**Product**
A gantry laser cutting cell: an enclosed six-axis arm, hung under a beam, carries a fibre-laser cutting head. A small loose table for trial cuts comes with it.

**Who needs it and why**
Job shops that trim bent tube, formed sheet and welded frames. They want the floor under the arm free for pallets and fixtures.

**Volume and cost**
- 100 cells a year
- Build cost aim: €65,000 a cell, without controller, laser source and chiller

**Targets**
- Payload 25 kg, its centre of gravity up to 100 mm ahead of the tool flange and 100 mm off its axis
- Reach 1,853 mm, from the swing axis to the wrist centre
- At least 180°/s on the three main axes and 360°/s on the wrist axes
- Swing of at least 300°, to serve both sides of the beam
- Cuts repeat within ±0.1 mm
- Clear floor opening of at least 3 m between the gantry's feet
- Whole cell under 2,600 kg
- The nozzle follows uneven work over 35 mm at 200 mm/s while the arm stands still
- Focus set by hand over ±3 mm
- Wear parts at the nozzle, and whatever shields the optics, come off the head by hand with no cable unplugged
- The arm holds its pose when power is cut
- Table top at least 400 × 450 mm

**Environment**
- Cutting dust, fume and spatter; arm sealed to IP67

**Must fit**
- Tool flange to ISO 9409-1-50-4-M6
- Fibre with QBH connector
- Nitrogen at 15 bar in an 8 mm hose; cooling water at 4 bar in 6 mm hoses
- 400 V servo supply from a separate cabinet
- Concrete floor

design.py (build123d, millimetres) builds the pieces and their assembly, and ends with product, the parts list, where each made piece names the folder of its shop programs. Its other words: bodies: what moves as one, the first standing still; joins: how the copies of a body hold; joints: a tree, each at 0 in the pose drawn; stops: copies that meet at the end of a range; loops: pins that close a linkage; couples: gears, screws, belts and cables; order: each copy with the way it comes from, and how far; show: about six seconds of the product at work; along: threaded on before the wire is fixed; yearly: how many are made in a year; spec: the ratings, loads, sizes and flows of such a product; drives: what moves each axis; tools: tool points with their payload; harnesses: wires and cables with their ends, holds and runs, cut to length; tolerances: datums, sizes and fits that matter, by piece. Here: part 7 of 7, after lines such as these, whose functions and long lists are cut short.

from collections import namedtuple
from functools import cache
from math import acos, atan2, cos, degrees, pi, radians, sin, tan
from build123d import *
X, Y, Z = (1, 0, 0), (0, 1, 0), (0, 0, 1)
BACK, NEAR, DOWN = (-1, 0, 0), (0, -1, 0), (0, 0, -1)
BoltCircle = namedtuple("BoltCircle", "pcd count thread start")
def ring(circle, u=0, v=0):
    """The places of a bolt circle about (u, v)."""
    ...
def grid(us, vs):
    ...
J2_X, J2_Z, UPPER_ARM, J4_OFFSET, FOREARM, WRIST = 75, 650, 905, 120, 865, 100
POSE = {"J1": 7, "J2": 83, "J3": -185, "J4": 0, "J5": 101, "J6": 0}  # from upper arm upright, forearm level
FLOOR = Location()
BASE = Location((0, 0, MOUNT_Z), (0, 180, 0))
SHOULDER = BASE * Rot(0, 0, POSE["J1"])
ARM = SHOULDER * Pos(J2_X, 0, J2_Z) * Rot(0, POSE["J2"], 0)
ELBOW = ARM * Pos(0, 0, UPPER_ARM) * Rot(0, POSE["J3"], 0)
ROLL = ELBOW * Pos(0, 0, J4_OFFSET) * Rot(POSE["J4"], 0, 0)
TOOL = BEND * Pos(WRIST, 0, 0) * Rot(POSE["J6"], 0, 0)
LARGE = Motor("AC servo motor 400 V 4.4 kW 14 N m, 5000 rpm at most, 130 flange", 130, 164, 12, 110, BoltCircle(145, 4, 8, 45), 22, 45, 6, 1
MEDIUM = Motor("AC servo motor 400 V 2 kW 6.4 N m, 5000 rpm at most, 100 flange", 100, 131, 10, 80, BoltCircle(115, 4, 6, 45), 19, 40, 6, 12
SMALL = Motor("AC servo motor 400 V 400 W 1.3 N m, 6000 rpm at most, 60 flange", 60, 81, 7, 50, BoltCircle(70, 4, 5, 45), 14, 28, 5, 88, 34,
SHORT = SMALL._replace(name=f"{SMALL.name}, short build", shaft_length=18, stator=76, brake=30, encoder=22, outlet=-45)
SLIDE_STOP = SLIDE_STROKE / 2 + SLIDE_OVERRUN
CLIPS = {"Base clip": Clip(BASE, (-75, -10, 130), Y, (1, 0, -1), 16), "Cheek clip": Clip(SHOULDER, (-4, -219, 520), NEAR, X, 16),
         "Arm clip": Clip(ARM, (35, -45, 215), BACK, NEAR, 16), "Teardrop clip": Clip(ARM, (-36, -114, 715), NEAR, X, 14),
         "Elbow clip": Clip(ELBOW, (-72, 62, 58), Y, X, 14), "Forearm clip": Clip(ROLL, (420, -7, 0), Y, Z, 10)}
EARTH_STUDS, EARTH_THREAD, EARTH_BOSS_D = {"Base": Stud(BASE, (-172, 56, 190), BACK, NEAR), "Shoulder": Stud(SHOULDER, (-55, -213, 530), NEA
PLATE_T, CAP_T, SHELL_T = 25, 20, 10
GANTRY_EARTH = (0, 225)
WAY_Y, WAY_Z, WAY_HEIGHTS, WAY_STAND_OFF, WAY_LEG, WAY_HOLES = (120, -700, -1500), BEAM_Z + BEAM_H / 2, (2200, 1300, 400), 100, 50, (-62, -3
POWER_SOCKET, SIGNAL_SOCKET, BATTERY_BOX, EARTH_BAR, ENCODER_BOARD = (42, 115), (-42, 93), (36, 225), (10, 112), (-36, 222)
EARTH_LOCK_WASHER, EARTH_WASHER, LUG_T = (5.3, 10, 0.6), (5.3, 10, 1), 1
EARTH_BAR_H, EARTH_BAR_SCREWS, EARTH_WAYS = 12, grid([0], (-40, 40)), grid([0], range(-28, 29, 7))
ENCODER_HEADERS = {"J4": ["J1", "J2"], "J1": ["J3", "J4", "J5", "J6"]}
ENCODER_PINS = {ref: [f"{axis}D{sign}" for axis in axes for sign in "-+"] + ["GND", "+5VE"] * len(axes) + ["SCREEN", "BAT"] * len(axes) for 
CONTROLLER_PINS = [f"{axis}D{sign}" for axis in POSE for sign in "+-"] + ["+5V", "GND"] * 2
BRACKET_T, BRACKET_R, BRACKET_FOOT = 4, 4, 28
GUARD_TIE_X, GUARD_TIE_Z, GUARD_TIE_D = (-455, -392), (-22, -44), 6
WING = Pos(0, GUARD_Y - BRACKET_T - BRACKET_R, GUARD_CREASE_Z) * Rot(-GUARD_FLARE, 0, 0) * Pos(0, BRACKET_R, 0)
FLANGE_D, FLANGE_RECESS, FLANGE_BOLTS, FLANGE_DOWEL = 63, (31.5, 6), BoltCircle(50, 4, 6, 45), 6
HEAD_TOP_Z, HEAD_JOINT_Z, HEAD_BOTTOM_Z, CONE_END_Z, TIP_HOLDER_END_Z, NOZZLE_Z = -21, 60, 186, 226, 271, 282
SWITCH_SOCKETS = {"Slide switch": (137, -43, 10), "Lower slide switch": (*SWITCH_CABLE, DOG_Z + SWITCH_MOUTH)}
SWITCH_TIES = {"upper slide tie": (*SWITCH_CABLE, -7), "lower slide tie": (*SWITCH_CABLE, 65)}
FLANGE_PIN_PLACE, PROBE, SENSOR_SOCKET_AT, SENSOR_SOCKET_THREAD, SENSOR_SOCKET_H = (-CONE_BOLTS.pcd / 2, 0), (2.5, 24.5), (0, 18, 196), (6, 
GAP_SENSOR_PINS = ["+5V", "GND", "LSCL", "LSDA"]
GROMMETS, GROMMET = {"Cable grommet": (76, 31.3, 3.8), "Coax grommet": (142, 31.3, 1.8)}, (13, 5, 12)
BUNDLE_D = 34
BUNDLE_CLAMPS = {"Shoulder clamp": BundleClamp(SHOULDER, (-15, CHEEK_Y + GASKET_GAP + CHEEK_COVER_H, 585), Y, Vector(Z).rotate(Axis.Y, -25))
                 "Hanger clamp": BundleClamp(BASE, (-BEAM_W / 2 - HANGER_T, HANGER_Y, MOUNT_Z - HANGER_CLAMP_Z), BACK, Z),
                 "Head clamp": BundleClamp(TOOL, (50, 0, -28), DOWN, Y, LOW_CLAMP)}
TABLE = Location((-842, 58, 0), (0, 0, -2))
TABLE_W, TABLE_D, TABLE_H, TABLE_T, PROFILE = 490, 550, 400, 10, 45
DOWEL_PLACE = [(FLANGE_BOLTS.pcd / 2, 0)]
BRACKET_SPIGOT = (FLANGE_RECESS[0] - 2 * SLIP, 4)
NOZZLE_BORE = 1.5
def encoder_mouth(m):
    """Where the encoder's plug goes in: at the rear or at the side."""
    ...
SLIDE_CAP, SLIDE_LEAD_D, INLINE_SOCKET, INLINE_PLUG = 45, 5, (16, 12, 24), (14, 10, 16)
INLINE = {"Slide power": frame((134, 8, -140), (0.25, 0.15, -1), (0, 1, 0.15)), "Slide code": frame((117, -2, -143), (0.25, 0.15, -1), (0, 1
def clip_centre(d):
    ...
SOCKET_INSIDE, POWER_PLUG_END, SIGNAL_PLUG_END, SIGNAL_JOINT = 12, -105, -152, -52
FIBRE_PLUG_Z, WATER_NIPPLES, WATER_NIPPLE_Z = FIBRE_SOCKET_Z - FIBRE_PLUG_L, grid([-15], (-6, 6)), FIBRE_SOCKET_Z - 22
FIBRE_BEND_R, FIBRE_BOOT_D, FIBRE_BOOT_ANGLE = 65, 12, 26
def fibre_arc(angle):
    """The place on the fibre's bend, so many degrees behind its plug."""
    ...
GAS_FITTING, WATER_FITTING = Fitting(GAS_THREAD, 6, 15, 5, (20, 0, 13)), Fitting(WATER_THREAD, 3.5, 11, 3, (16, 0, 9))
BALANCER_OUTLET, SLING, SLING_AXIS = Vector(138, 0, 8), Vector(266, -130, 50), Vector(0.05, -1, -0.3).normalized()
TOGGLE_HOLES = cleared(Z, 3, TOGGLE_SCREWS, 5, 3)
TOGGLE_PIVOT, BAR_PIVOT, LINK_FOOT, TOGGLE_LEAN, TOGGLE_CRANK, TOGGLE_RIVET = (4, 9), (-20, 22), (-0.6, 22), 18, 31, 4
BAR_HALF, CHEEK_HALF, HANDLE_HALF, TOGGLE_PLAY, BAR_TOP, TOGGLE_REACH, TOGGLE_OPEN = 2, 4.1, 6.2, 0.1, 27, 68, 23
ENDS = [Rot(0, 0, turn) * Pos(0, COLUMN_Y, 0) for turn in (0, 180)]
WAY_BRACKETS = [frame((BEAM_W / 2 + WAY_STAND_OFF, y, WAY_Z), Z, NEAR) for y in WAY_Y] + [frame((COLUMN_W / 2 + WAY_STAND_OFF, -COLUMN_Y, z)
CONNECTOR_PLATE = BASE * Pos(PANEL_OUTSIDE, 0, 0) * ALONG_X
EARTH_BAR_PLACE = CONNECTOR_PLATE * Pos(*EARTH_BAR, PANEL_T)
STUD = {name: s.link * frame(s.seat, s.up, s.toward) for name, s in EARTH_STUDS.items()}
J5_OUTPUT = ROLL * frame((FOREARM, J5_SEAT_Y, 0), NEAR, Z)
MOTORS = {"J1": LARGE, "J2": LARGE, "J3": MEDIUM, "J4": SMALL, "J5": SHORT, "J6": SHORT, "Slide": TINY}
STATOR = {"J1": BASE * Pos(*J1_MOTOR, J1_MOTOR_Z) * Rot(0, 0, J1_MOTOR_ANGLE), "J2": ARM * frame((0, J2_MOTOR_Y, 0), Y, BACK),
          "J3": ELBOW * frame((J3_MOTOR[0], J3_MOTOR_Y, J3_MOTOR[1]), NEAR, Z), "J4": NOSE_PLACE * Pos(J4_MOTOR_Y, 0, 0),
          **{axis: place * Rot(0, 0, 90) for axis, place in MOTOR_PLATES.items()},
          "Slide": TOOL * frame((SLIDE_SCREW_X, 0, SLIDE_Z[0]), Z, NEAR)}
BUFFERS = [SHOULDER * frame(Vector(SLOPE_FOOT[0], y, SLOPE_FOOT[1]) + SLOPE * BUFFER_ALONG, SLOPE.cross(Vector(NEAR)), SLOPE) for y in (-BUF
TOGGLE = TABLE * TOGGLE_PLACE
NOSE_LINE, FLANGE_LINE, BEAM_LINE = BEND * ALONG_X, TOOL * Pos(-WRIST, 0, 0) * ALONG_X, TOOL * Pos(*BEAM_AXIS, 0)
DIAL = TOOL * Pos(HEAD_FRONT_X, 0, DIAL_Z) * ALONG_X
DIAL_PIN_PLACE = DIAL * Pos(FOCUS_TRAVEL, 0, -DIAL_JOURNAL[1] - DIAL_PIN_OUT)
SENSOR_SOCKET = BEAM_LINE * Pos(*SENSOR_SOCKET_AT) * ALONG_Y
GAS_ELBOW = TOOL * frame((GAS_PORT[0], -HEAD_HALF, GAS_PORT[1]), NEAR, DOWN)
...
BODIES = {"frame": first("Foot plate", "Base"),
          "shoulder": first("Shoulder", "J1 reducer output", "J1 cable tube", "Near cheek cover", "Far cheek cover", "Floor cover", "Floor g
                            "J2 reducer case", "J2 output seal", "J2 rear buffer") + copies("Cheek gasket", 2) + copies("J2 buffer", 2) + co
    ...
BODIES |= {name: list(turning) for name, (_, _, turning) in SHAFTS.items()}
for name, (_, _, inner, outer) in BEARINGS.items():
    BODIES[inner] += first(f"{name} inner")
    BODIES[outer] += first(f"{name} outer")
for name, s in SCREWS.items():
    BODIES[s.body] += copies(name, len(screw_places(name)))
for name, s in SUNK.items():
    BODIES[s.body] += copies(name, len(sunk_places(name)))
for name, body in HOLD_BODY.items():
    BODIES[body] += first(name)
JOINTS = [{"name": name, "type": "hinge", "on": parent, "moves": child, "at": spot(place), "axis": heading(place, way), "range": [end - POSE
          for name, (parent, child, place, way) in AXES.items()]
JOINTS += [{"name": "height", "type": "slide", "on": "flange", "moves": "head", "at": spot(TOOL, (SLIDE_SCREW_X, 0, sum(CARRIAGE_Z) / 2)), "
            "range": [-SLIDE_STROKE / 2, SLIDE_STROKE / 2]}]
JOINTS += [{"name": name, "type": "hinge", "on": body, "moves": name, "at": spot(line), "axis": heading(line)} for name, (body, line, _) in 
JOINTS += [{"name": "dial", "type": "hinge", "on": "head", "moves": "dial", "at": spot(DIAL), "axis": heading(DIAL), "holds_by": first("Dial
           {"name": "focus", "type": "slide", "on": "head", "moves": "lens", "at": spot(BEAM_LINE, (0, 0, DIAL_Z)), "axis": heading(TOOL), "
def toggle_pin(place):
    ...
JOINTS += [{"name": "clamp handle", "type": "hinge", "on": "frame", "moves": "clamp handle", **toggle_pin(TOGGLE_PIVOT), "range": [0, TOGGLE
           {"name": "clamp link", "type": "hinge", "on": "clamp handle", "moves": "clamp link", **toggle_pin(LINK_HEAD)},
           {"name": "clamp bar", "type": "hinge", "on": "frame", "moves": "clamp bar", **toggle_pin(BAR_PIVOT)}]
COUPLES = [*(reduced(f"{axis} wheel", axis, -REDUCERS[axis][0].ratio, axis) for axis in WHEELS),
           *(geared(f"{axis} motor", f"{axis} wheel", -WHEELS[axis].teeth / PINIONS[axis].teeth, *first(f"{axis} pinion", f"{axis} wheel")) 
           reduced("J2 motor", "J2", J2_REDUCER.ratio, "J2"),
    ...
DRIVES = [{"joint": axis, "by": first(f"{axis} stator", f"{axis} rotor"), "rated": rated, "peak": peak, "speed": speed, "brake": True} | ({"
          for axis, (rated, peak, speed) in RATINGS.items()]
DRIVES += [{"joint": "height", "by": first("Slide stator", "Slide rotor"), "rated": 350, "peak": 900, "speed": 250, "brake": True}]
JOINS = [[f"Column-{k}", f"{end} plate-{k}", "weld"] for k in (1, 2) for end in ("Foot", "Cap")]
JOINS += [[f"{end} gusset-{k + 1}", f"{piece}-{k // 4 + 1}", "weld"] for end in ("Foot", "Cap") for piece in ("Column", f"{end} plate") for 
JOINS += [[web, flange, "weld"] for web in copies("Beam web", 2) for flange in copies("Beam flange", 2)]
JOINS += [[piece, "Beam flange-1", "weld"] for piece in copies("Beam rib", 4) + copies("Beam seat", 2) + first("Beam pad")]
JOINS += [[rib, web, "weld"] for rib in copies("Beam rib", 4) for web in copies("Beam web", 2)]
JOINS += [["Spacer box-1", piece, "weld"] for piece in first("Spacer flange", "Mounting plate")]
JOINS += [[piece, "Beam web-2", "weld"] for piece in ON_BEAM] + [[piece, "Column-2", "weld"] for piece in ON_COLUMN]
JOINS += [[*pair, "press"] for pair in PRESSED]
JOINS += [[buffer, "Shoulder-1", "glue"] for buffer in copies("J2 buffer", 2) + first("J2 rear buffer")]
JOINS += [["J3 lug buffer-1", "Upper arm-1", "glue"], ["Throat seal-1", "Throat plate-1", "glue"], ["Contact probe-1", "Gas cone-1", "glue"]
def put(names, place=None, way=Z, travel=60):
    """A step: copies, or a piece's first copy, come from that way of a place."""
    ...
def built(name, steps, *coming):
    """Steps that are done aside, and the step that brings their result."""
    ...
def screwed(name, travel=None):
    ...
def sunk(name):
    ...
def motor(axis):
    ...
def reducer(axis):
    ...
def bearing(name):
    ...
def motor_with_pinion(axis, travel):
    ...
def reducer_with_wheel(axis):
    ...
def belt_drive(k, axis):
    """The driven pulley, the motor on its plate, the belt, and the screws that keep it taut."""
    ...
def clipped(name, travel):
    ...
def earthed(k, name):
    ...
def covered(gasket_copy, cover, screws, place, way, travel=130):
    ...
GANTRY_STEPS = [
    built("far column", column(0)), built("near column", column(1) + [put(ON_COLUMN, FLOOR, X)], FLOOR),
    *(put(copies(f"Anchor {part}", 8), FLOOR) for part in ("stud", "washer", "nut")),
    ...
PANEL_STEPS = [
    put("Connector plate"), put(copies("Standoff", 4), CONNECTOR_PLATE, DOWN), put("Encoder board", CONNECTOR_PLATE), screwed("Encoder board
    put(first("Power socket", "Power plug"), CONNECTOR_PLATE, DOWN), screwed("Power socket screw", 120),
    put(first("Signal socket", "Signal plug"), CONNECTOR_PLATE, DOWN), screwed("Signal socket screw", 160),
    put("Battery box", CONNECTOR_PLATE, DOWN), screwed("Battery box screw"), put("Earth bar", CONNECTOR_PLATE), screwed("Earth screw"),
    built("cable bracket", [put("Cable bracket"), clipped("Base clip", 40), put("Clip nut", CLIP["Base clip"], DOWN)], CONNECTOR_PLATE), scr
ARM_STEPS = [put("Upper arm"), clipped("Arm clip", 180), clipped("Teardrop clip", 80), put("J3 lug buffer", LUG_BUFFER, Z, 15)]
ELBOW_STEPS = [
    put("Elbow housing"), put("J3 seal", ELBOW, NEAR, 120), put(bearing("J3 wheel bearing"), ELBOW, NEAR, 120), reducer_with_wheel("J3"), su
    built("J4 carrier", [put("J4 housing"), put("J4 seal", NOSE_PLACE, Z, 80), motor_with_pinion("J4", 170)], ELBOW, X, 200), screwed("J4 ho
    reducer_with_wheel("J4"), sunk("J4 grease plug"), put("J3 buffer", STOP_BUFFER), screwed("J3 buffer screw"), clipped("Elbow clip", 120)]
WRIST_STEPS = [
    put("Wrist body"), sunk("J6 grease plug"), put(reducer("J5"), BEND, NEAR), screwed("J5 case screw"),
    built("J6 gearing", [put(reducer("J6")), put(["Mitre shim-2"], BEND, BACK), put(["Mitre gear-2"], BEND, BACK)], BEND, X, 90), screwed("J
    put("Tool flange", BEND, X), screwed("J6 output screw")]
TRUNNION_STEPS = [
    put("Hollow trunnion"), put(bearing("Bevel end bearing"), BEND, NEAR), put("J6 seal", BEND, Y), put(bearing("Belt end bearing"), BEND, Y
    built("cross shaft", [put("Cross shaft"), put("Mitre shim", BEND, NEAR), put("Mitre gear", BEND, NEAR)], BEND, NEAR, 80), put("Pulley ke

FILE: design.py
ROBOT_STEPS = [
    put("Base"), put(copies("Base dowel", 2), BASE, DOWN), put("J1 stop pin", BASE), put("J1 seal", BASE, Z, 90), put(bearing("J1 wheel bearing"), BASE, Z, 90),
    reducer_with_wheel("J1"), sunk("J1 grease plug"), motor_with_pinion("J1", 340),
    built("shoulder", [put("Shoulder"), put("J1 cable tube", BASE, DOWN, 90), sunk("J1 drain plug")], BASE, Z, 150), screwed("J1 output screw", 110), clipped("Cheek clip", 60),
    built("upper arm", ARM_STEPS, SHOULDER, Z, 320), put(reducer("J2"), ARM, Y, 130), screwed("J2 case screw"), screwed("J2 output screw"), put(copies("J2 dowel", 2), ARM, Y, 130),
    put(motor("J2"), ARM, NEAR, 440), screwed("J2 motor screw", 400), sunk("J2 grease plug"), put(bearing("J2 support bearing"), ARM, NEAR, 110), put("J2 seal", ARM, NEAR, 110),
    put("Support shaft", ARM, NEAR, 110), screwed("Support screw"),
    put("J3 cable tube", ARM, Y), built("elbow", ELBOW_STEPS, ARM, Y, 140), screwed("J3 output screw", 100),
    built("forearm", [put("Forearm"), put("J4 cable tube", ROLL, BACK)], ROLL, X, 120), screwed("J4 output screw", 750), clipped("Forearm clip", 120),
    put("Throat plate", ROLL, X, 200), screwed("Throat screw", 200), [{"put": first("Throat seal"), "in_place": "poured"}],
    put("J5 seal", ROLL, Y), put(bearing("J5 far bearing"), ROLL, Y), put("Bearing retainer", ROLL, Y), screwed("Retainer screw"), built("wrist", WRIST_STEPS, ROLL, X, 160),
    put("J5 hub", ROLL, NEAR), screwed("J5 output screw"), screwed("J5 hub screw"),
    built("pulley shaft", [put("Pulley shaft"), put(["Pulley key-2"], J5_OUTPUT, X, 20)], ROLL, NEAR), built("trunnion", TRUNNION_STEPS, ROLL, Y, 110), screwed("Trunnion screw"),
    *(earthed(k, name) for k, name in enumerate(STUD, 1)), belt_drive(2, "J6"), belt_drive(1, "J5"),
    put("Connector gasket", BASE, BACK), built("connector plate", PANEL_STEPS, BASE, BACK, 200), screwed("Connector plate screw"), put("Cable guard", BASE, BACK, 130), screwed("Guard screw"),
    [{"put": first(name), "path": [[30 * v for v in heading(SHOULDER)], [300 * v for v in heading(SHOULDER, BACK)]]} for name in ("Floor gasket", "Floor cover")],
    screwed("Floor cover screw", 30),
    covered("Cheek gasket-1", "Near cheek cover", "Near cheek screw", ARM, NEAR), covered("Cheek gasket-2", "Far cheek cover", "Far cheek screw", ARM, Y),
    covered("Back gasket-1", "Back cover", "Back cover screw", ARM, BACK), covered("Teardrop gasket-1", "Teardrop cover", "Teardrop screw", ARM, NEAR),
    covered("Elbow gasket-1", "Elbow cover", "Elbow cover screw", ARM, Y),
    covered("Gear cover gasket-1", "Gear cover", "Gear cover screw", ROLL, NEAR), covered("Belt cover gasket-1", "Belt cover", "Belt cover screw", ROLL, Y),
    put(copies("J2 buffer", 2), BUFFERS[0], Z, 30), put("J2 rear buffer", SHOULDER, Z, 30),
    put(copies("Lifting eye", 2), ARM, NEAR), put(copies("Lifting eye", 2, 3), ARM, Y), put("Cheek eye", SHOULDER)]
CONE_STEPS = [put("Gas cone"), put("Cone pin", TOOL, DOWN), put(copies("Cone pin", 2, 2), TOOL)]
HEAD_STEPS = [
    put("Focus block"), built("lens", [put("Lens carrier"), put("Focusing lens", TOOL)], TOOL, DOWN, 100),
    put("Dial O-ring", DIAL), built("dial", [put("Focus dial"), put("Dial pin", DIAL, DOWN)], DIAL), sunk("Dial keeper"),
    built("collimator", [put("Collimator block"), put("Water plug", TOOL), put(["Water elbow-2"], TOOL, NEAR), put("Water elbow", TOOL, NEAR)], TOOL, DOWN), screwed("Block screw", 110),
    *(put(name, TOOL, DOWN) for name in ("Collimating lens", "Lens O-ring", "Fibre tube")), sunk("Centring screw"), put(first("Fibre socket", "Fibre plug", "Fibre boot"), TOOL, DOWN),
    built("drawer", [put("Window drawer"), *(put(name, TOOL, DOWN) for name in ("Window O-ring", "Protective window", "Window nut")), put("Drawer O-ring", TOOL)], TOOL, X),
    put(copies("Drawer screw", 2), TOOL, X),
    put("Cone O-ring", TOOL), built("cone", CONE_STEPS, TOOL), screwed("Cone screw"),
    *(put(name, TOOL) for name in ("Contact probe", "Ceramic O-ring", "Ceramic ring", "Ceramic nut", "Tip holder", "Nozzle")), put("Sensor socket", TOOL, Y), put("Gas elbow", TOOL, NEAR),
    put("Head plate", TOOL, BACK), screwed("Head screw")]
TOOL_STEPS = [
    put("Flange dowel", TOOL, X), put("Head bracket", TOOL, X), screwed("Head bracket screw", 110),
    built("slide", [put(first("Slide housing", "Slide carriage", "Slide screw", *SWITCH_SOCKETS, "Slide dog", "Slide vane")),
                    put(motor("Slide") + SLIDE_LEADS, TOOL, DOWN), screwed("Slide motor screw", 130)], TOOL, X),
    screwed("Slide fixing screw"), built("head", HEAD_STEPS, TOOL, X), screwed("Head plate screw", 80),
    put(copies("Board spacer", 2) + first(*GROMMETS), TOOL, Y), put("Gap sensor board", TOOL, Y), screwed("Sensor board screw"),
    put("Balancer eye", ELBOW, Y), [{"put": first("Balancer", "Balancer cord"), "in_place": "opened"}],
    *(put(name, CLAMP[name]) for name in BUNDLE_CLAMPS), put(["Head clamp-2"], CLAMP["Head clamp"]), *(screwed(f"{name} screw") for name in BUNDLE_CLAMPS),
    put("Sensor box", TOOL, Y), screwed("Sensor box screw")]
TABLE_STEPS = [
    put(copies("Table leg", 4)), put(copies("End rail", 2), TABLE, Z, 120), put(copies("Side rail", 2), TABLE, Z, 120), screwed("End rail screw"), screwed("Side rail screw"),
    *(put([copy], place, (0, 1, -1)) for copy, place in zip(copies("Corner bracket", 4), CORNERS)), screwed("Corner leg screw"), screwed("Corner rail screw"),
    put("Table top", TABLE), screwed("Table top screw"), put("Fixture plate", TABLE), put(sum(TOGGLE_PARTS.values(), first("Toggle clamp")), TABLE), screwed("Toggle screw"),
    put("Tube offcut", TOGGLE, X)]
ORDER = sum([*GANTRY_STEPS, built("robot", ROBOT_STEPS, BASE, Z, 100), *(put([copy], BASE, Z, 85) for copy in copies("Base screw", 4)), *TOOL_STEPS,
             built("table", TABLE_STEPS, FLOOR, BACK, 600)], [])


# ---------------------------------------------------------------- Wiring

# The controller, the laser source and the chiller stand in cabinets of their own.
# 400 V three-phase, behind the cabinet's breaker: six servo amplifiers (J1 and J2 13 A, J3 6 A, J4 to J6 1.5 A), by the power socket to pins 1 to 3 of each motor.
# Protective earth: from the power socket's leading PE contact to the earth bar on the connector plate, and from there by a wire each to the studs of base and shoulder
# and to pin 4 of each motor. The motors' flanges lie on bare metal, and so earth upper arm, elbow and forearm.
# 24 V, 3.1 A: six brake outputs, by the power socket to pins 5 and 6 of each motor. The cabinet's stop circuit cuts both rails, and the brakes close.
# 5 V, 0.5 A: the controller's encoder supply and six serial inputs, by the signal socket, the encoder board and a screened cable to each encoder.
# Each screen's drain wire lies on pin 6 of its encoder, and by the board and its standoff on the earthed connector plate.
# 6 V, 0.2 mA: the battery box keeps the encoders' turn counts while the controller is off.
# The head's bundle: slide motor (200 V, 0.9 A, by a 400/200 V transformer of 500 VA in the cabinet), its brake (24 V) and encoder, and the gap sensor (5 V) from the height control, where their screens are earthed; fibre, gas and water.
# 24 V, 0.03 A: the slide's two limit switches, by a cable each in that bundle, to the over-travel inputs of its amplifier; a broken wire stops the slide too.
Leads = namedtuple("Leads", "plug size amps brake_size brake_amps")
MOTOR_LEADS = {LARGE: Leads("Mega-Fit 2x3", "AWG14", 13, "AWG16", 0.8), MEDIUM: Leads("Mini-Fit 2x3", "AWG16", 6, "AWG22", 0.6),
               **dict.fromkeys((SMALL, SHORT), Leads("Micro-Fit 2x3", "AWG22", 1.5, "AWG24", 0.3))}
MOTOR_CORES = [("U", "red"), ("V", "white"), ("W", "black"), ("PE", "green-yellow"), ("BK+", "brown"), ("BK-", "blue")]
POWER_PINS = dict(enumerate(grid([6 * k - 9 for k in range(4)], [6 * k - 27 for k in range(10)]), 1)) | {"PE": (0, -36)}


def wire_end(piece, by, place, at=(0, 0, 0), out=Z, row=X, copy=1, **more):
    return {"on": f"{piece}-{copy}", "by": by, "at": spot(place, at), "out": heading(place, out), "row": heading(place, row), **more}


def hold(place, at, along, **more):
    return {"at": spot(place, at), "along": heading(place, along), **more}


def led(place, *points):
    return [spot(place, p) for p in points]

def motor_ends(axis, plug):
    """The J6 motor is plugged through the J5 motor's window, before that motor goes in."""
    m, more = MOTORS[axis], {"keyed": "a sleeve with the axis's number"} | ({"after": "Motor plate screw-1"} if axis == "J5" else {})
    return {f"{axis} power": wire_end(f"{axis} stator", plug, STATOR[axis], (0, (m.square + m.socket[1]) / 2, -m.stator), DOWN, **more),
            f"{axis} code": wire_end(f"{axis} encoder", "JST PH 6", STATOR[axis] * Location(encoder_mouth(m)), **more)}


def motor_wires(k, axis):
    leads = MOTOR_LEADS[MOTORS[axis]]
    sizes = [(leads.size, leads.amps)] * 3 + [(leads.size, 0)] + [(leads.brake_size, leads.brake_amps)] * 2
    return [[net if net == "PE" else f"{axis}{net}", f"earth.{k + 2}" if net == "PE" else f"mains.{6 * k + pin}", f"{axis} power.{pin}", f"{size} PTFE flex 600 V {colour}", amps]
            for pin, ((net, colour), (size, amps)) in enumerate(zip(MOTOR_CORES, sizes), 1)]


ENCODER_CABLE = "3x2x0.08 screened twisted-pair robot cable"
ENCODER_CORES = [("red", 0.08), ("black", 0.08), ("orange", 0.001), ("white", 0.02), ("blue", 0.02), ("grey", 0)]


def encoder_cable(ref, k, axis):
    count = len(ENCODER_HEADERS[ref])
    data, supply, screen = (2 * (k + group * count) + 1 for group in range(3))
    pins = [supply + 1, supply, screen + 1, data + 1, data, screen]
    return {"kind": ENCODER_CABLE, "from": f"header {ref}", "to": f"{axis} code",
            "cores": [[ENCODER_PINS[ref][pin - 1], str(pin), str(own), *core] for own, (pin, core) in enumerate(zip(pins, ENCODER_CORES), 1)]}


def sleeved(*via):
    return {"via": list(via), "cover": "braid"}


# Across J1 to J4 the fine-stranded wires and the cables lie loose and greased, without a sleeve, so that each twists by itself from clip to clip.
# The clips are closed with the joints in the middle of their travel.
ARM_HARNESS = {
    "name": "Arm", "after": "Motor plate screw-5",
    "ends": {"mains": wire_end("Power socket", "spring", CONNECTOR_PLATE, (*POWER_SOCKET, SOCKET_INSIDE),
                          pins={str(pin): spot(CONNECTOR_PLATE * Pos(*POWER_SOCKET), (*p, SOCKET_INSIDE)) for pin, p in POWER_PINS.items()}),
             "earth": wire_end("Earth bar", "spring", EARTH_BAR_PLACE, (0, 0, EARTH_BAR_H),
                          pins={str(pin): spot(EARTH_BAR_PLACE, (*p, EARTH_BAR_H)) for pin, p in enumerate(EARTH_WAYS, 1)}),
             **{f"{name} stud": wire_end(f"{name} earth screw", f"ring M{EARTH_THREAD}", place, (0, 0, EARTH_LOCK_WASHER[2]), X, Z) for name, place in STUD.items()},
             **{f"header {ref}": {"board": "Encoder board-1", "ref": ref} for ref in ENCODER_HEADERS},
             **{name: plug for axis in POSE for name, plug in motor_ends(axis, MOTOR_LEADS[MOTORS[axis]].plug).items()}},
    "holds": {"branch": hold(BASE, (-112, 14, 96), X), **{name: hold(CLIP[name], clip_centre(c.d), Y, by=f"{name}-1") for name, c in CLIPS.items()}},
    "runs": [["mains", 100, "branch"], ["earth", 100, "branch"], ["Base stud", 145, *led(BASE, (-165, 25, 175), (-150, 18, 125)), "branch"],
             ["Cheek clip", 125, *led(SHOULDER, (10, -228, 560), (-20, -220, 570)), "Shoulder stud"],
             ["header J1", 195, *led(BASE, (-155, -20, 215), (-150, 12, 150)), "branch"], ["header J4", 220, *led(BASE, (-150, -45, 215), (-140, 4, 175), (-145, 8, 130)), "branch"],
             sleeved("branch", 210, *led(BASE, (-60, 55, 75), (-5, 105, 68)), "J1 power"),
             ["branch", 235, *led(BASE, (-50, 30, 60), (30, 55, 18)), "J1 code"],
             ["branch", 60, "Base clip"],
             ["Base clip", 650, *led(BASE, (-15, 0, 185), (0, 0, 270)), *led(SHOULDER, (0, 8, 400), (0, -25, 444), (5, -100, 430), (12, -185, 430), (14, -222, 470)), "Cheek clip"],
             ["Cheek clip", 485, *led(SHOULDER, (25, -245, 585), (60, -240, 640)), *led(ARM, (0, -175, 0), (5, -125, 30), (20, -72, 130)), "Arm clip"],
             ["Arm clip", 190, *led(ARM, (12, -62, 120)), "J2 power"],
             ["Arm clip", 340, *led(ARM, (38, -95, 100), (30, -122, 25)), "J2 code"],
             sleeved("Arm clip", 525, *led(ARM, (-5, -95, 400), (-19, -125, 580)), "Teardrop clip"),
             ["Teardrop clip", 500, *led(ARM, (-14, -134, 795), (-3, -165, 870), (0, -115, 908)), *led(ELBOW, (3, 10, -5), (-20, 55, 0)), "Elbow clip"],
             ["Elbow clip", 200, *led(ELBOW, (-62, 120, -5), (-56, 168, -50)), "J3 power"],
             ["Elbow clip", 380, *led(ELBOW, (-55, 95, 15), (-20, 160, 10)), "J3 code"],
             ["Elbow clip", 175, *led(ELBOW, (-50, 72, 125), (-10, 55, 160)), "J4 power"],
             ["Elbow clip", 85, "J4 code"],
             ["Elbow clip", 595, *led(ELBOW, (-65, 45, 105), (-45, 5, 120), (40, 0, 120)), *led(ROLL, (140, 0, 0), (230, 0, 0)), "Forearm clip"],
             ["Forearm clip", 165, *led(ROLL, (520, 35, 5)), "J5 power"], ["Forearm clip", 170, "J5 code"],
             sleeved("Forearm clip", 285, *led(ROLL, (540, -25, 39), (625, -42, 39)), "J6 power"), ["Forearm clip", 285, *led(ROLL, (530, -35, -38), (625, -49, -40)), "J6 code"]],
    "wires": [wire for k, axis in enumerate(POSE) for wire in motor_wires(k, axis)]
    + [["PE", "mains.PE", "earth.1", "AWG12 PTFE flex 600 V green-yellow"]]
    + [["PE", f"earth.{pin}", f"{name} stud.1", "AWG14 PTFE flex 600 V green-yellow"] for pin, name in enumerate(STUD, len(POSE) + 2)],
    "cables": [encoder_cable(ref, k, axis) for ref, axes in ENCODER_HEADERS.items() for k, axis in enumerate(axes)]}
SIGNAL_PINS = ring(BoltCircle(14, 12, 0, 0), *SIGNAL_SOCKET) + ring(BoltCircle(6, 4, 0, 0), *SIGNAL_SOCKET)
SIGNAL_LINK = {
    "name": "Signal link", "after": "Signal socket screw-1",
    "ends": {"socket": wire_end("Signal socket", "solder", CONNECTOR_PLATE, (*SIGNAL_SOCKET, SOCKET_INSIDE),
                           pins={str(pin): spot(CONNECTOR_PLATE, (*p, SOCKET_INSIDE)) for pin, p in enumerate(SIGNAL_PINS, 1)}),
             "board": {"board": "Encoder board-1", "ref": "J2"}},
    "runs": [{"via": ["socket", 155, *led(BASE, (-160, -45, 145)), "board"], "cover": "twisted"}],
    "wires": [[net, f"socket.{pin}", f"board.{pin}", "AWG26 " + {"+5V": "red", "GND": "black"}.get(net, "white" if pin % 2 else "blue"), 0.25 if pin > 12 else 0.02]
              for pin, net in enumerate(CONTROLLER_PINS, 1)]}
BATTERY_LEAD = {
    "name": "Battery lead", "after": "Battery box screw-1",
    "ends": {"box": wire_end("Battery box", "lead", CONNECTOR_PLATE, (*BATTERY_BOX, SOCKET_INSIDE)), "board": {"board": "Encoder board-1", "ref": "J3"}},
    "runs": [["box", 70, "board"]], "wires": [["+6V", "box.1", "board.1", "AWG24 red", 0.01], ["GND", "box.2", "board.2", "AWG24 black", 0.01]]}


def in_conduit(*via):
    return {"via": list(via), "cover": "conduit 25"}


def supplied(kind, end, cores=(), **more):
    """A cable, hose or fibre from the cabinets to an end on the head; cores are (net, colour, amps)."""
    listing = [[net, f"{end} {pin}", str(pin), colour, amps] for pin, (net, colour, amps) in enumerate(cores, 1)]
    return {"kind": kind, "from": "cabinets", "to": end, **more} | ({"cores": listing} if cores else {})


def cable_way(lane, d, foot, corner):
    """A lane of the gantry's cable way: its open end at the floor, its ties, and the run up to the last of them. foot, corner: the lengths of its two bends."""
    spans = lambda places: [a - b + 2 for a, b in zip(places, places[1:])][::-1]
    at, lengths = (0, d / 2, sum(WAY_HOLES[lane:lane + 2]) / 2), (foot, *spans(WAY_HEIGHTS), corner, *spans(WAY_Y))
    ties = {f"tie {k}": hold(place, at, X, tie=f"Way bracket-{k}") for k, place in enumerate(WAY_BRACKETS, 1)}
    end = {"by": "open", "at": spot(WAY_BRACKETS[-1] * Pos(WAY_HEIGHTS[-1] - d, 220, 0), at), "out": list(BACK)}
    return end, ties, ["cabinets", *(word for pair in zip(lengths, reversed(ties)) for word in pair)]


def grommet_hold(name):
    z, y, _ = GROMMETS[name]
    return {name: hold(BEAM_LINE, (0, y, z), Z, by=f"{name}-1")}


BUNDLE_END, BUNDLE_TIES, BUNDLE_WAY = cable_way(2, BUNDLE_D, 485, 990)
# Between hanger and shoulder the bundle hangs in a free loop, below the cable guard; J1 winds it round the shoulder.
HEAD_BUNDLE = {
    "name": "Head bundle", "after": "Head clamp screw-1",
    "ends": {"cabinets": BUNDLE_END,
             "fibre": wire_end("Fibre boot", "mould", BEAM_LINE * fibre_arc(FIBRE_BOOT_ANGLE), out=DOWN),
             **{name: wire_end("Fibre plug", "fitting", BEAM_LINE, (*place, WATER_NIPPLE_Z), DOWN) for name, place in zip(("plug in", "plug out"), WATER_NIPPLES)},
             "gas": wire_end("Gas elbow", "fitting", GAS_ELBOW, GAS_FITTING.mouth, X, Y),
             **{name: wire_end("Water elbow", "fitting", place, WATER_FITTING.mouth, X, Y, k) for k, name, place in zip((1, 2), ("block in", "block out"), WATER_ELBOWS)},
             "sensor": {"board": "Gap sensor board-1", "ref": "J1"},
             **{name: wire_end("Inline socket", "Mini-Fit 2x3", TOOL * place, (0, 0, INLINE_SOCKET[2] + INLINE_PLUG[2]), copy=k, drawn=f"Inline plug-{k}", keyed="the keying of its housing")
                for k, (name, place) in enumerate(INLINE.items(), 1)},
             **{name: wire_end(name, "M5 3", TOOL, at, DOWN, keyed="the length of its cable") for name, at in SWITCH_SOCKETS.items()}},
    "holds": {**{name: hold(CLAMP[name], (0, 0, c.size.height / 2), Y, by=f"{name}-1") for name, c in BUNDLE_CLAMPS.items()}, **BUNDLE_TIES, **grommet_hold("Cable grommet"),
              "sling": hold(BALANCER, tuple(SLING), tuple(SLING_AXIS), by="Balancer cord-1"),
              **{name: hold(TOOL, at, Z, tie="Slide housing-1") for name, at in SWITCH_TIES.items()},
              "mouth": hold(BEAM_LINE * fibre_arc(FIBRE_BOOT_ANGLE + 14), (0, 0, 0), Z)},
    "runs": [in_conduit(*BUNDLE_WAY, 990, *led(FLOOR, (385, 360, 2820), (340, 450, 2550)), "Hanger clamp"),
             in_conduit("Hanger clamp", 1450, *led(FLOOR, (345, 490, 2000), (450, 640, 1860), (590, 640, 1790), (560, 470, 1790), (350, 380, 1900), (180, 330, 2000), (40, 295, 1950)), "Shoulder clamp"),
             in_conduit("Shoulder clamp", 1600, *led(SHOULDER, (10, 295, 850), (95, 310, 990), (240, 330, 1100), (405, 340, 1160), (620, 330, 1145), (795, 280, 1075), (910, 210, 1035)), "sling"),
             in_conduit("sling", 1380, *led(ROLL, (200, -60, -280), (360, -170, -400), (380, -270, -20), (400, -220, -10), (430, -110, -220)), "Head clamp"),
             in_conduit("Head clamp", 520, *led(TOOL, (60, 85, -72), (110, 127, -165), (148, 118, -240), (170, 68, -277)), "mouth"),
             ["Head clamp", 385, *led(TOOL, (62, 55, -80), (100, 90, -165), (135, 80, -235), (152, 42, -245), (150, 20, -210)), "Slide power"],
             ["Head clamp", 375, *led(TOOL, (54, 52, -82), (88, 82, -168), (120, 70, -238), (136, 32, -248), (134, 10, -213)), "Slide code"],
             ["Head clamp", 275, *led(TOOL, (54, 48, -80), (58, 15, -108), (72, -32, -102), (122, -45, -66)), "Slide switch"],
             ["Head clamp", 245, *led(TOOL, (62, 46, -76), (66, 15, -102), (74, -24, -94), (96, -40, -55)), "upper slide tie"],
             ["upper slide tie", 72.2, "lower slide tie", 29.2, "Lower slide switch"],
             ["mouth", 15.9, "fibre"], ["mouth", 125, "plug in"], ["mouth", 125, "plug out"],
             ["mouth", 280, *led(TOOL, (165, -22, -170), (166, -33, -60)), "block in"], ["mouth", 303, *led(TOOL, (178, -22, -170), (183, -33, -40)), "block out"],
             ["mouth", 432, *led(TOOL, (170, -26, -170), (170, -50, 0), (173, -46, 90)), "gas"],  # the way of the gas hose
             ["mouth", 345, *led(TOOL, (175, 28, -150), (175, 34, 0)), "Cable grommet", 7.5, "sensor"]],
    "cables": [supplied("fibre", "fibre", d=6), *(supplied("black PU hose 6x4", end, d=6) for end in ("plug in", "plug out", "block in", "block out")),
               supplied("black PA12 hose 8x5, 30 bar", "gas", d=8),
               supplied("6x0.25 screened robot cable", "Slide power", [(net if net == "PE" else f"H{net}", colour, 0.9 if k < 3 else 0.3) for k, (net, colour) in enumerate(MOTOR_CORES)]),
               supplied("3x2x0.14 screened twisted-pair robot cable", "Slide code", [(net, *core) for net, core in zip(("+5VH", "GND", "HBAT", "HD+", "HD-", "SCREEN"), ENCODER_CORES)]),
               *(supplied("3x0.14 robot cable", name, [("+24VL", "brown", 0.015), (net, "black", 0.005), ("0VL", "blue", 0.015)]) for name, net in zip(SWITCH_SOCKETS, ("LIMIT-", "LIMIT+"))),
               supplied("4x0.08 screened robot cable", "sensor", [(net, colour, 0.01) for net, colour in zip(GAP_SENSOR_PINS, ("red", "black", "blue", "white"))])]}
# The lead's screen is driven with the core's own voltage, so that neither its length nor its place counts in the measurement.
NOZZLE_LEAD = {
    "name": "Nozzle lead", "after": "Sensor board screw-1",
    "ends": {"board": {"board": "Gap sensor board-1", "ref": "J2", "out": heading(TOOL, (0, 1, 5))},
             "cone": wire_end("Sensor socket", "SMA", SENSOR_SOCKET, (0, 0, SENSOR_SOCKET_H), exit=heading(TOOL, DOWN))},
    "holds": grommet_hold("Coax grommet"), "runs": [["board", 16.1, "Coax grommet", 55, "cone"]],
    "cables": [{"kind": "coax RG178", "d": GROMMETS["Coax grommet"][2], "from": "board", "to": "cone",
                "cores": [["NOZZLE", "1", "1", "white", 0.001], ["GUARD", "2", "2", "grey", 0.001]]}]}
# The gap sensor measures against the work, which lies on the table; the table is earthed at a screw of its clamp.
WORK_EARTH = {
    "name": "Work earth", "after": "Toggle screw-1",
    "ends": {"clamp": wire_end("Toggle screw", "ring M5", TOGGLE, TOGGLE_HOLES.points[0], (-2, -1, 0), Z),
             "cabinets": {"by": "open", "at": spot(TABLE, (TABLE_W / 2 + 25, -85, TABLE_H - 120)), "out": heading(TABLE)}},
    "runs": [["clamp", 450, *led(FLOOR, (-820, -105, 435), (-755, -90, 468), (-710, -78, 468), (-610, -42, 412)), "cabinets"]],
    "wires": [["PE", "clamp.1", "cabinets.1", "4 mm2 green-yellow"]]}
GANTRY_BOND = {
    "name": "Gantry earth", "after": "Gantry earth screw-1",
    "ends": {"foot": wire_end("Gantry earth screw", "ring M8", ENDS[1], (*GANTRY_EARTH, PLATE_T), Y, Z),
             "cabinets": {"by": "open", "at": spot(ENDS[1], (0, 420, 6)), "out": heading(ENDS[1], NEAR)}},
    "runs": [["foot", 190, "cabinets"]], "wires": [["PE", "foot.1", "cabinets.1", "6 mm2 green-yellow"]]}


def connection(name, plug, mouth, lane, bends, to_plug, holds, **cable):
    """One of the two ready-made cables that go on to the controller."""
    end, ties, way = cable_way(lane, cable["d"], *bends)
    return {"name": f"{name} cable", "after": "Base screw-4",
            "ends": {"plug": wire_end(f"{name} socket", plug, CONNECTOR_PLATE, mouth, DOWN, drawn=f"{name} plug-1"), "cabinets": end},
            "holds": ties | holds, "runs": [[*way, *to_plug, "plug"]], "cables": [{"from": "cabinets", "to": "plug", **cable}]}


POWER_CABLE_D, SIGNAL_CABLE_D = 20, 11
GUARD_TIES = {"guard": hold(BASE * WING, (GUARD_TIE_X[0], BRACKET_T + SIGNAL_CABLE_D / 2, sum(GUARD_TIE_Z) / 2), (1, 0, 0.2), tie="Cable guard-1")}
HARNESSES = [ARM_HARNESS, SIGNAL_LINK, BATTERY_LEAD, HEAD_BUNDLE, NOZZLE_LEAD, WORK_EARTH, GANTRY_BOND,
             connection("Power", "heavy-duty", (*POWER_SOCKET, POWER_PLUG_END), 1, (500, 915), [885, *led(FLOOR, (410, 290, 2740), (440, 260, 2480), (450, 130, 2320))], {},
                        kind="screened servo power cable", d=POWER_CABLE_D, amps=13),
             connection("Signal", "heavy-duty", (*SIGNAL_SOCKET, SIGNAL_PLUG_END), 0, (510, 860),
                        [810, *led(FLOOR, (410, 230, 2730), (500, 220, 2480), (545, 50, 2335)), "guard", 101], GUARD_TIES,
                        kind="screened encoder cable", d=SIGNAL_CABLE_D, amps=0.5)]


# ---------------------------------------------------------------- Show


def move(values, seconds, **more):
    return {"move": dict(zip([*POSE, "height"], values)), "seconds": seconds, **more}


CUT = [(-0.72, -11.79, 19.83, -20.22, 5.43, 36.85, 10), (-4.29, -8.72, 15.29, -15.37, 2.4, 27.52, 10), (-8.66, -6.31, 12.05, -8.7, -0.4, 18.58, 10),
       (-13.56, -4.62, 10.2, -0.81, -2.94, 9.78, 10), (-18.66, -3.69, 9.81, 7.7, -5.18, 0.79, 10), (-25.04, -3.32, 11.12, 26.1, -7.23, 1.84, 10),
       (-29.49, -3.75, 13.49, 33.91, -7.49, -8.61, 10), (-33.34, -5.11, 17.22, 40.58, -6.67, -19.59, 10), (-36.48, -7.41, 22.17, 45.62, -4.76, -30.96, 10),
       (-38.85, -10.6, 28.23, 48.61, -2.0, -42.58, 10)]
LIFTED = -18
APPROACH, RETREAT, PARKED = (*CUT[0][:6], LIFTED), (-41.3, -2.1, 19.5, 53.2, -4.4, -32.9, LIFTED), (25, 20, 0, 0, -40, 0, LIFTED)
SHOW = [move(APPROACH, 1), move(CUT[0], 0.5), *(move(point, 0.25, steady=True) for point in CUT[1:]), move(RETREAT, 0.5), move(PARKED, 1.3), move([0] * 7, 0.8)]


# ---------------------------------------------------------------- The product


def in_mouth(place, fitting):
    return spot(place * Pos(-2, 0, 0), fitting.mouth)


product = {
    "name": "Gantry laser cutting cell with an inverted six-axis arm",
    "yearly": 100,
    "pieces": PIECES, "bodies": BODIES, "joins": JOINS, "joints": JOINTS, "couples": COUPLES, "drives": DRIVES,
    "stops": [{"joint": "height", "at": way * SLIDE_STOP, "between": first("Slide carriage", "Slide housing")} for way in (-1, 1)]
    + [{"joint": "clamp handle", "at": 0, "between": first("Toggle handle", "Toggle bar")}, {"joint": "clamp handle", "at": TOGGLE_OPEN, "between": first("Toggle bar", "Tube offcut")}],
    "loops": [{"between": ["lens", "dial"], "type": "slot", "at": spot(DIAL_PIN_PLACE, (0, 0, 1.5)), "axis": heading(DIAL), "along": heading(TOOL, Y)},
              {"between": ["clamp link", "clamp bar"], **toggle_pin(LINK_FOOT)}],
    "tools": [{"on": "Tool flange-1", "at": spot(TOOL), "payload_kg": 25}],
    # The dowel holes of the tool flange and of the head's bracket are placed from their registers.
    "tolerances": {"Tool flange": {"general": "ISO 2768-mK", "datums": [[-FLANGE_D / 2 + 2, 0, WRIST], [FLANGE_RECESS[0] / 2, 0, WRIST - 3]],
                                   "features": [{"at": [*DOWEL_PLACE[0], WRIST - 3], "position": 0.025}]},
                   "Head bracket": {"general": "ISO 2768-mK", "datums": [[0, -FLANGE_BOLTS.pcd / 2, 0], [-2, BRACKET_SPIGOT[0] / 2, 0]],
                                    "features": [{"at": [3, *DOWEL_PLACE[0]], "position": 0.025}]}},
    "harnesses": HARNESSES, "order": ORDER, "show": SHOW,
    "spec": {"grams": 2350000, "volts": 400, "mates": [["Tool flange-1", f"PCD {FLANGE_BOLTS.pcd}"]],
             "flows": [{"of": "nitrogen", "bar": 15, "in": in_mouth(GAS_ELBOW, GAS_FITTING), "out": spot(BEAM_LINE, (0, 0, NOZZLE_Z - 1)), "bore": NOZZLE_BORE},
                       {"of": "water", "bar": 4, "in": in_mouth(WATER_ELBOWS[0], WATER_FITTING), "out": in_mouth(WATER_ELBOWS[1], WATER_FITTING), "bore": WATER_FITTING.bore - 0.5}]},
}
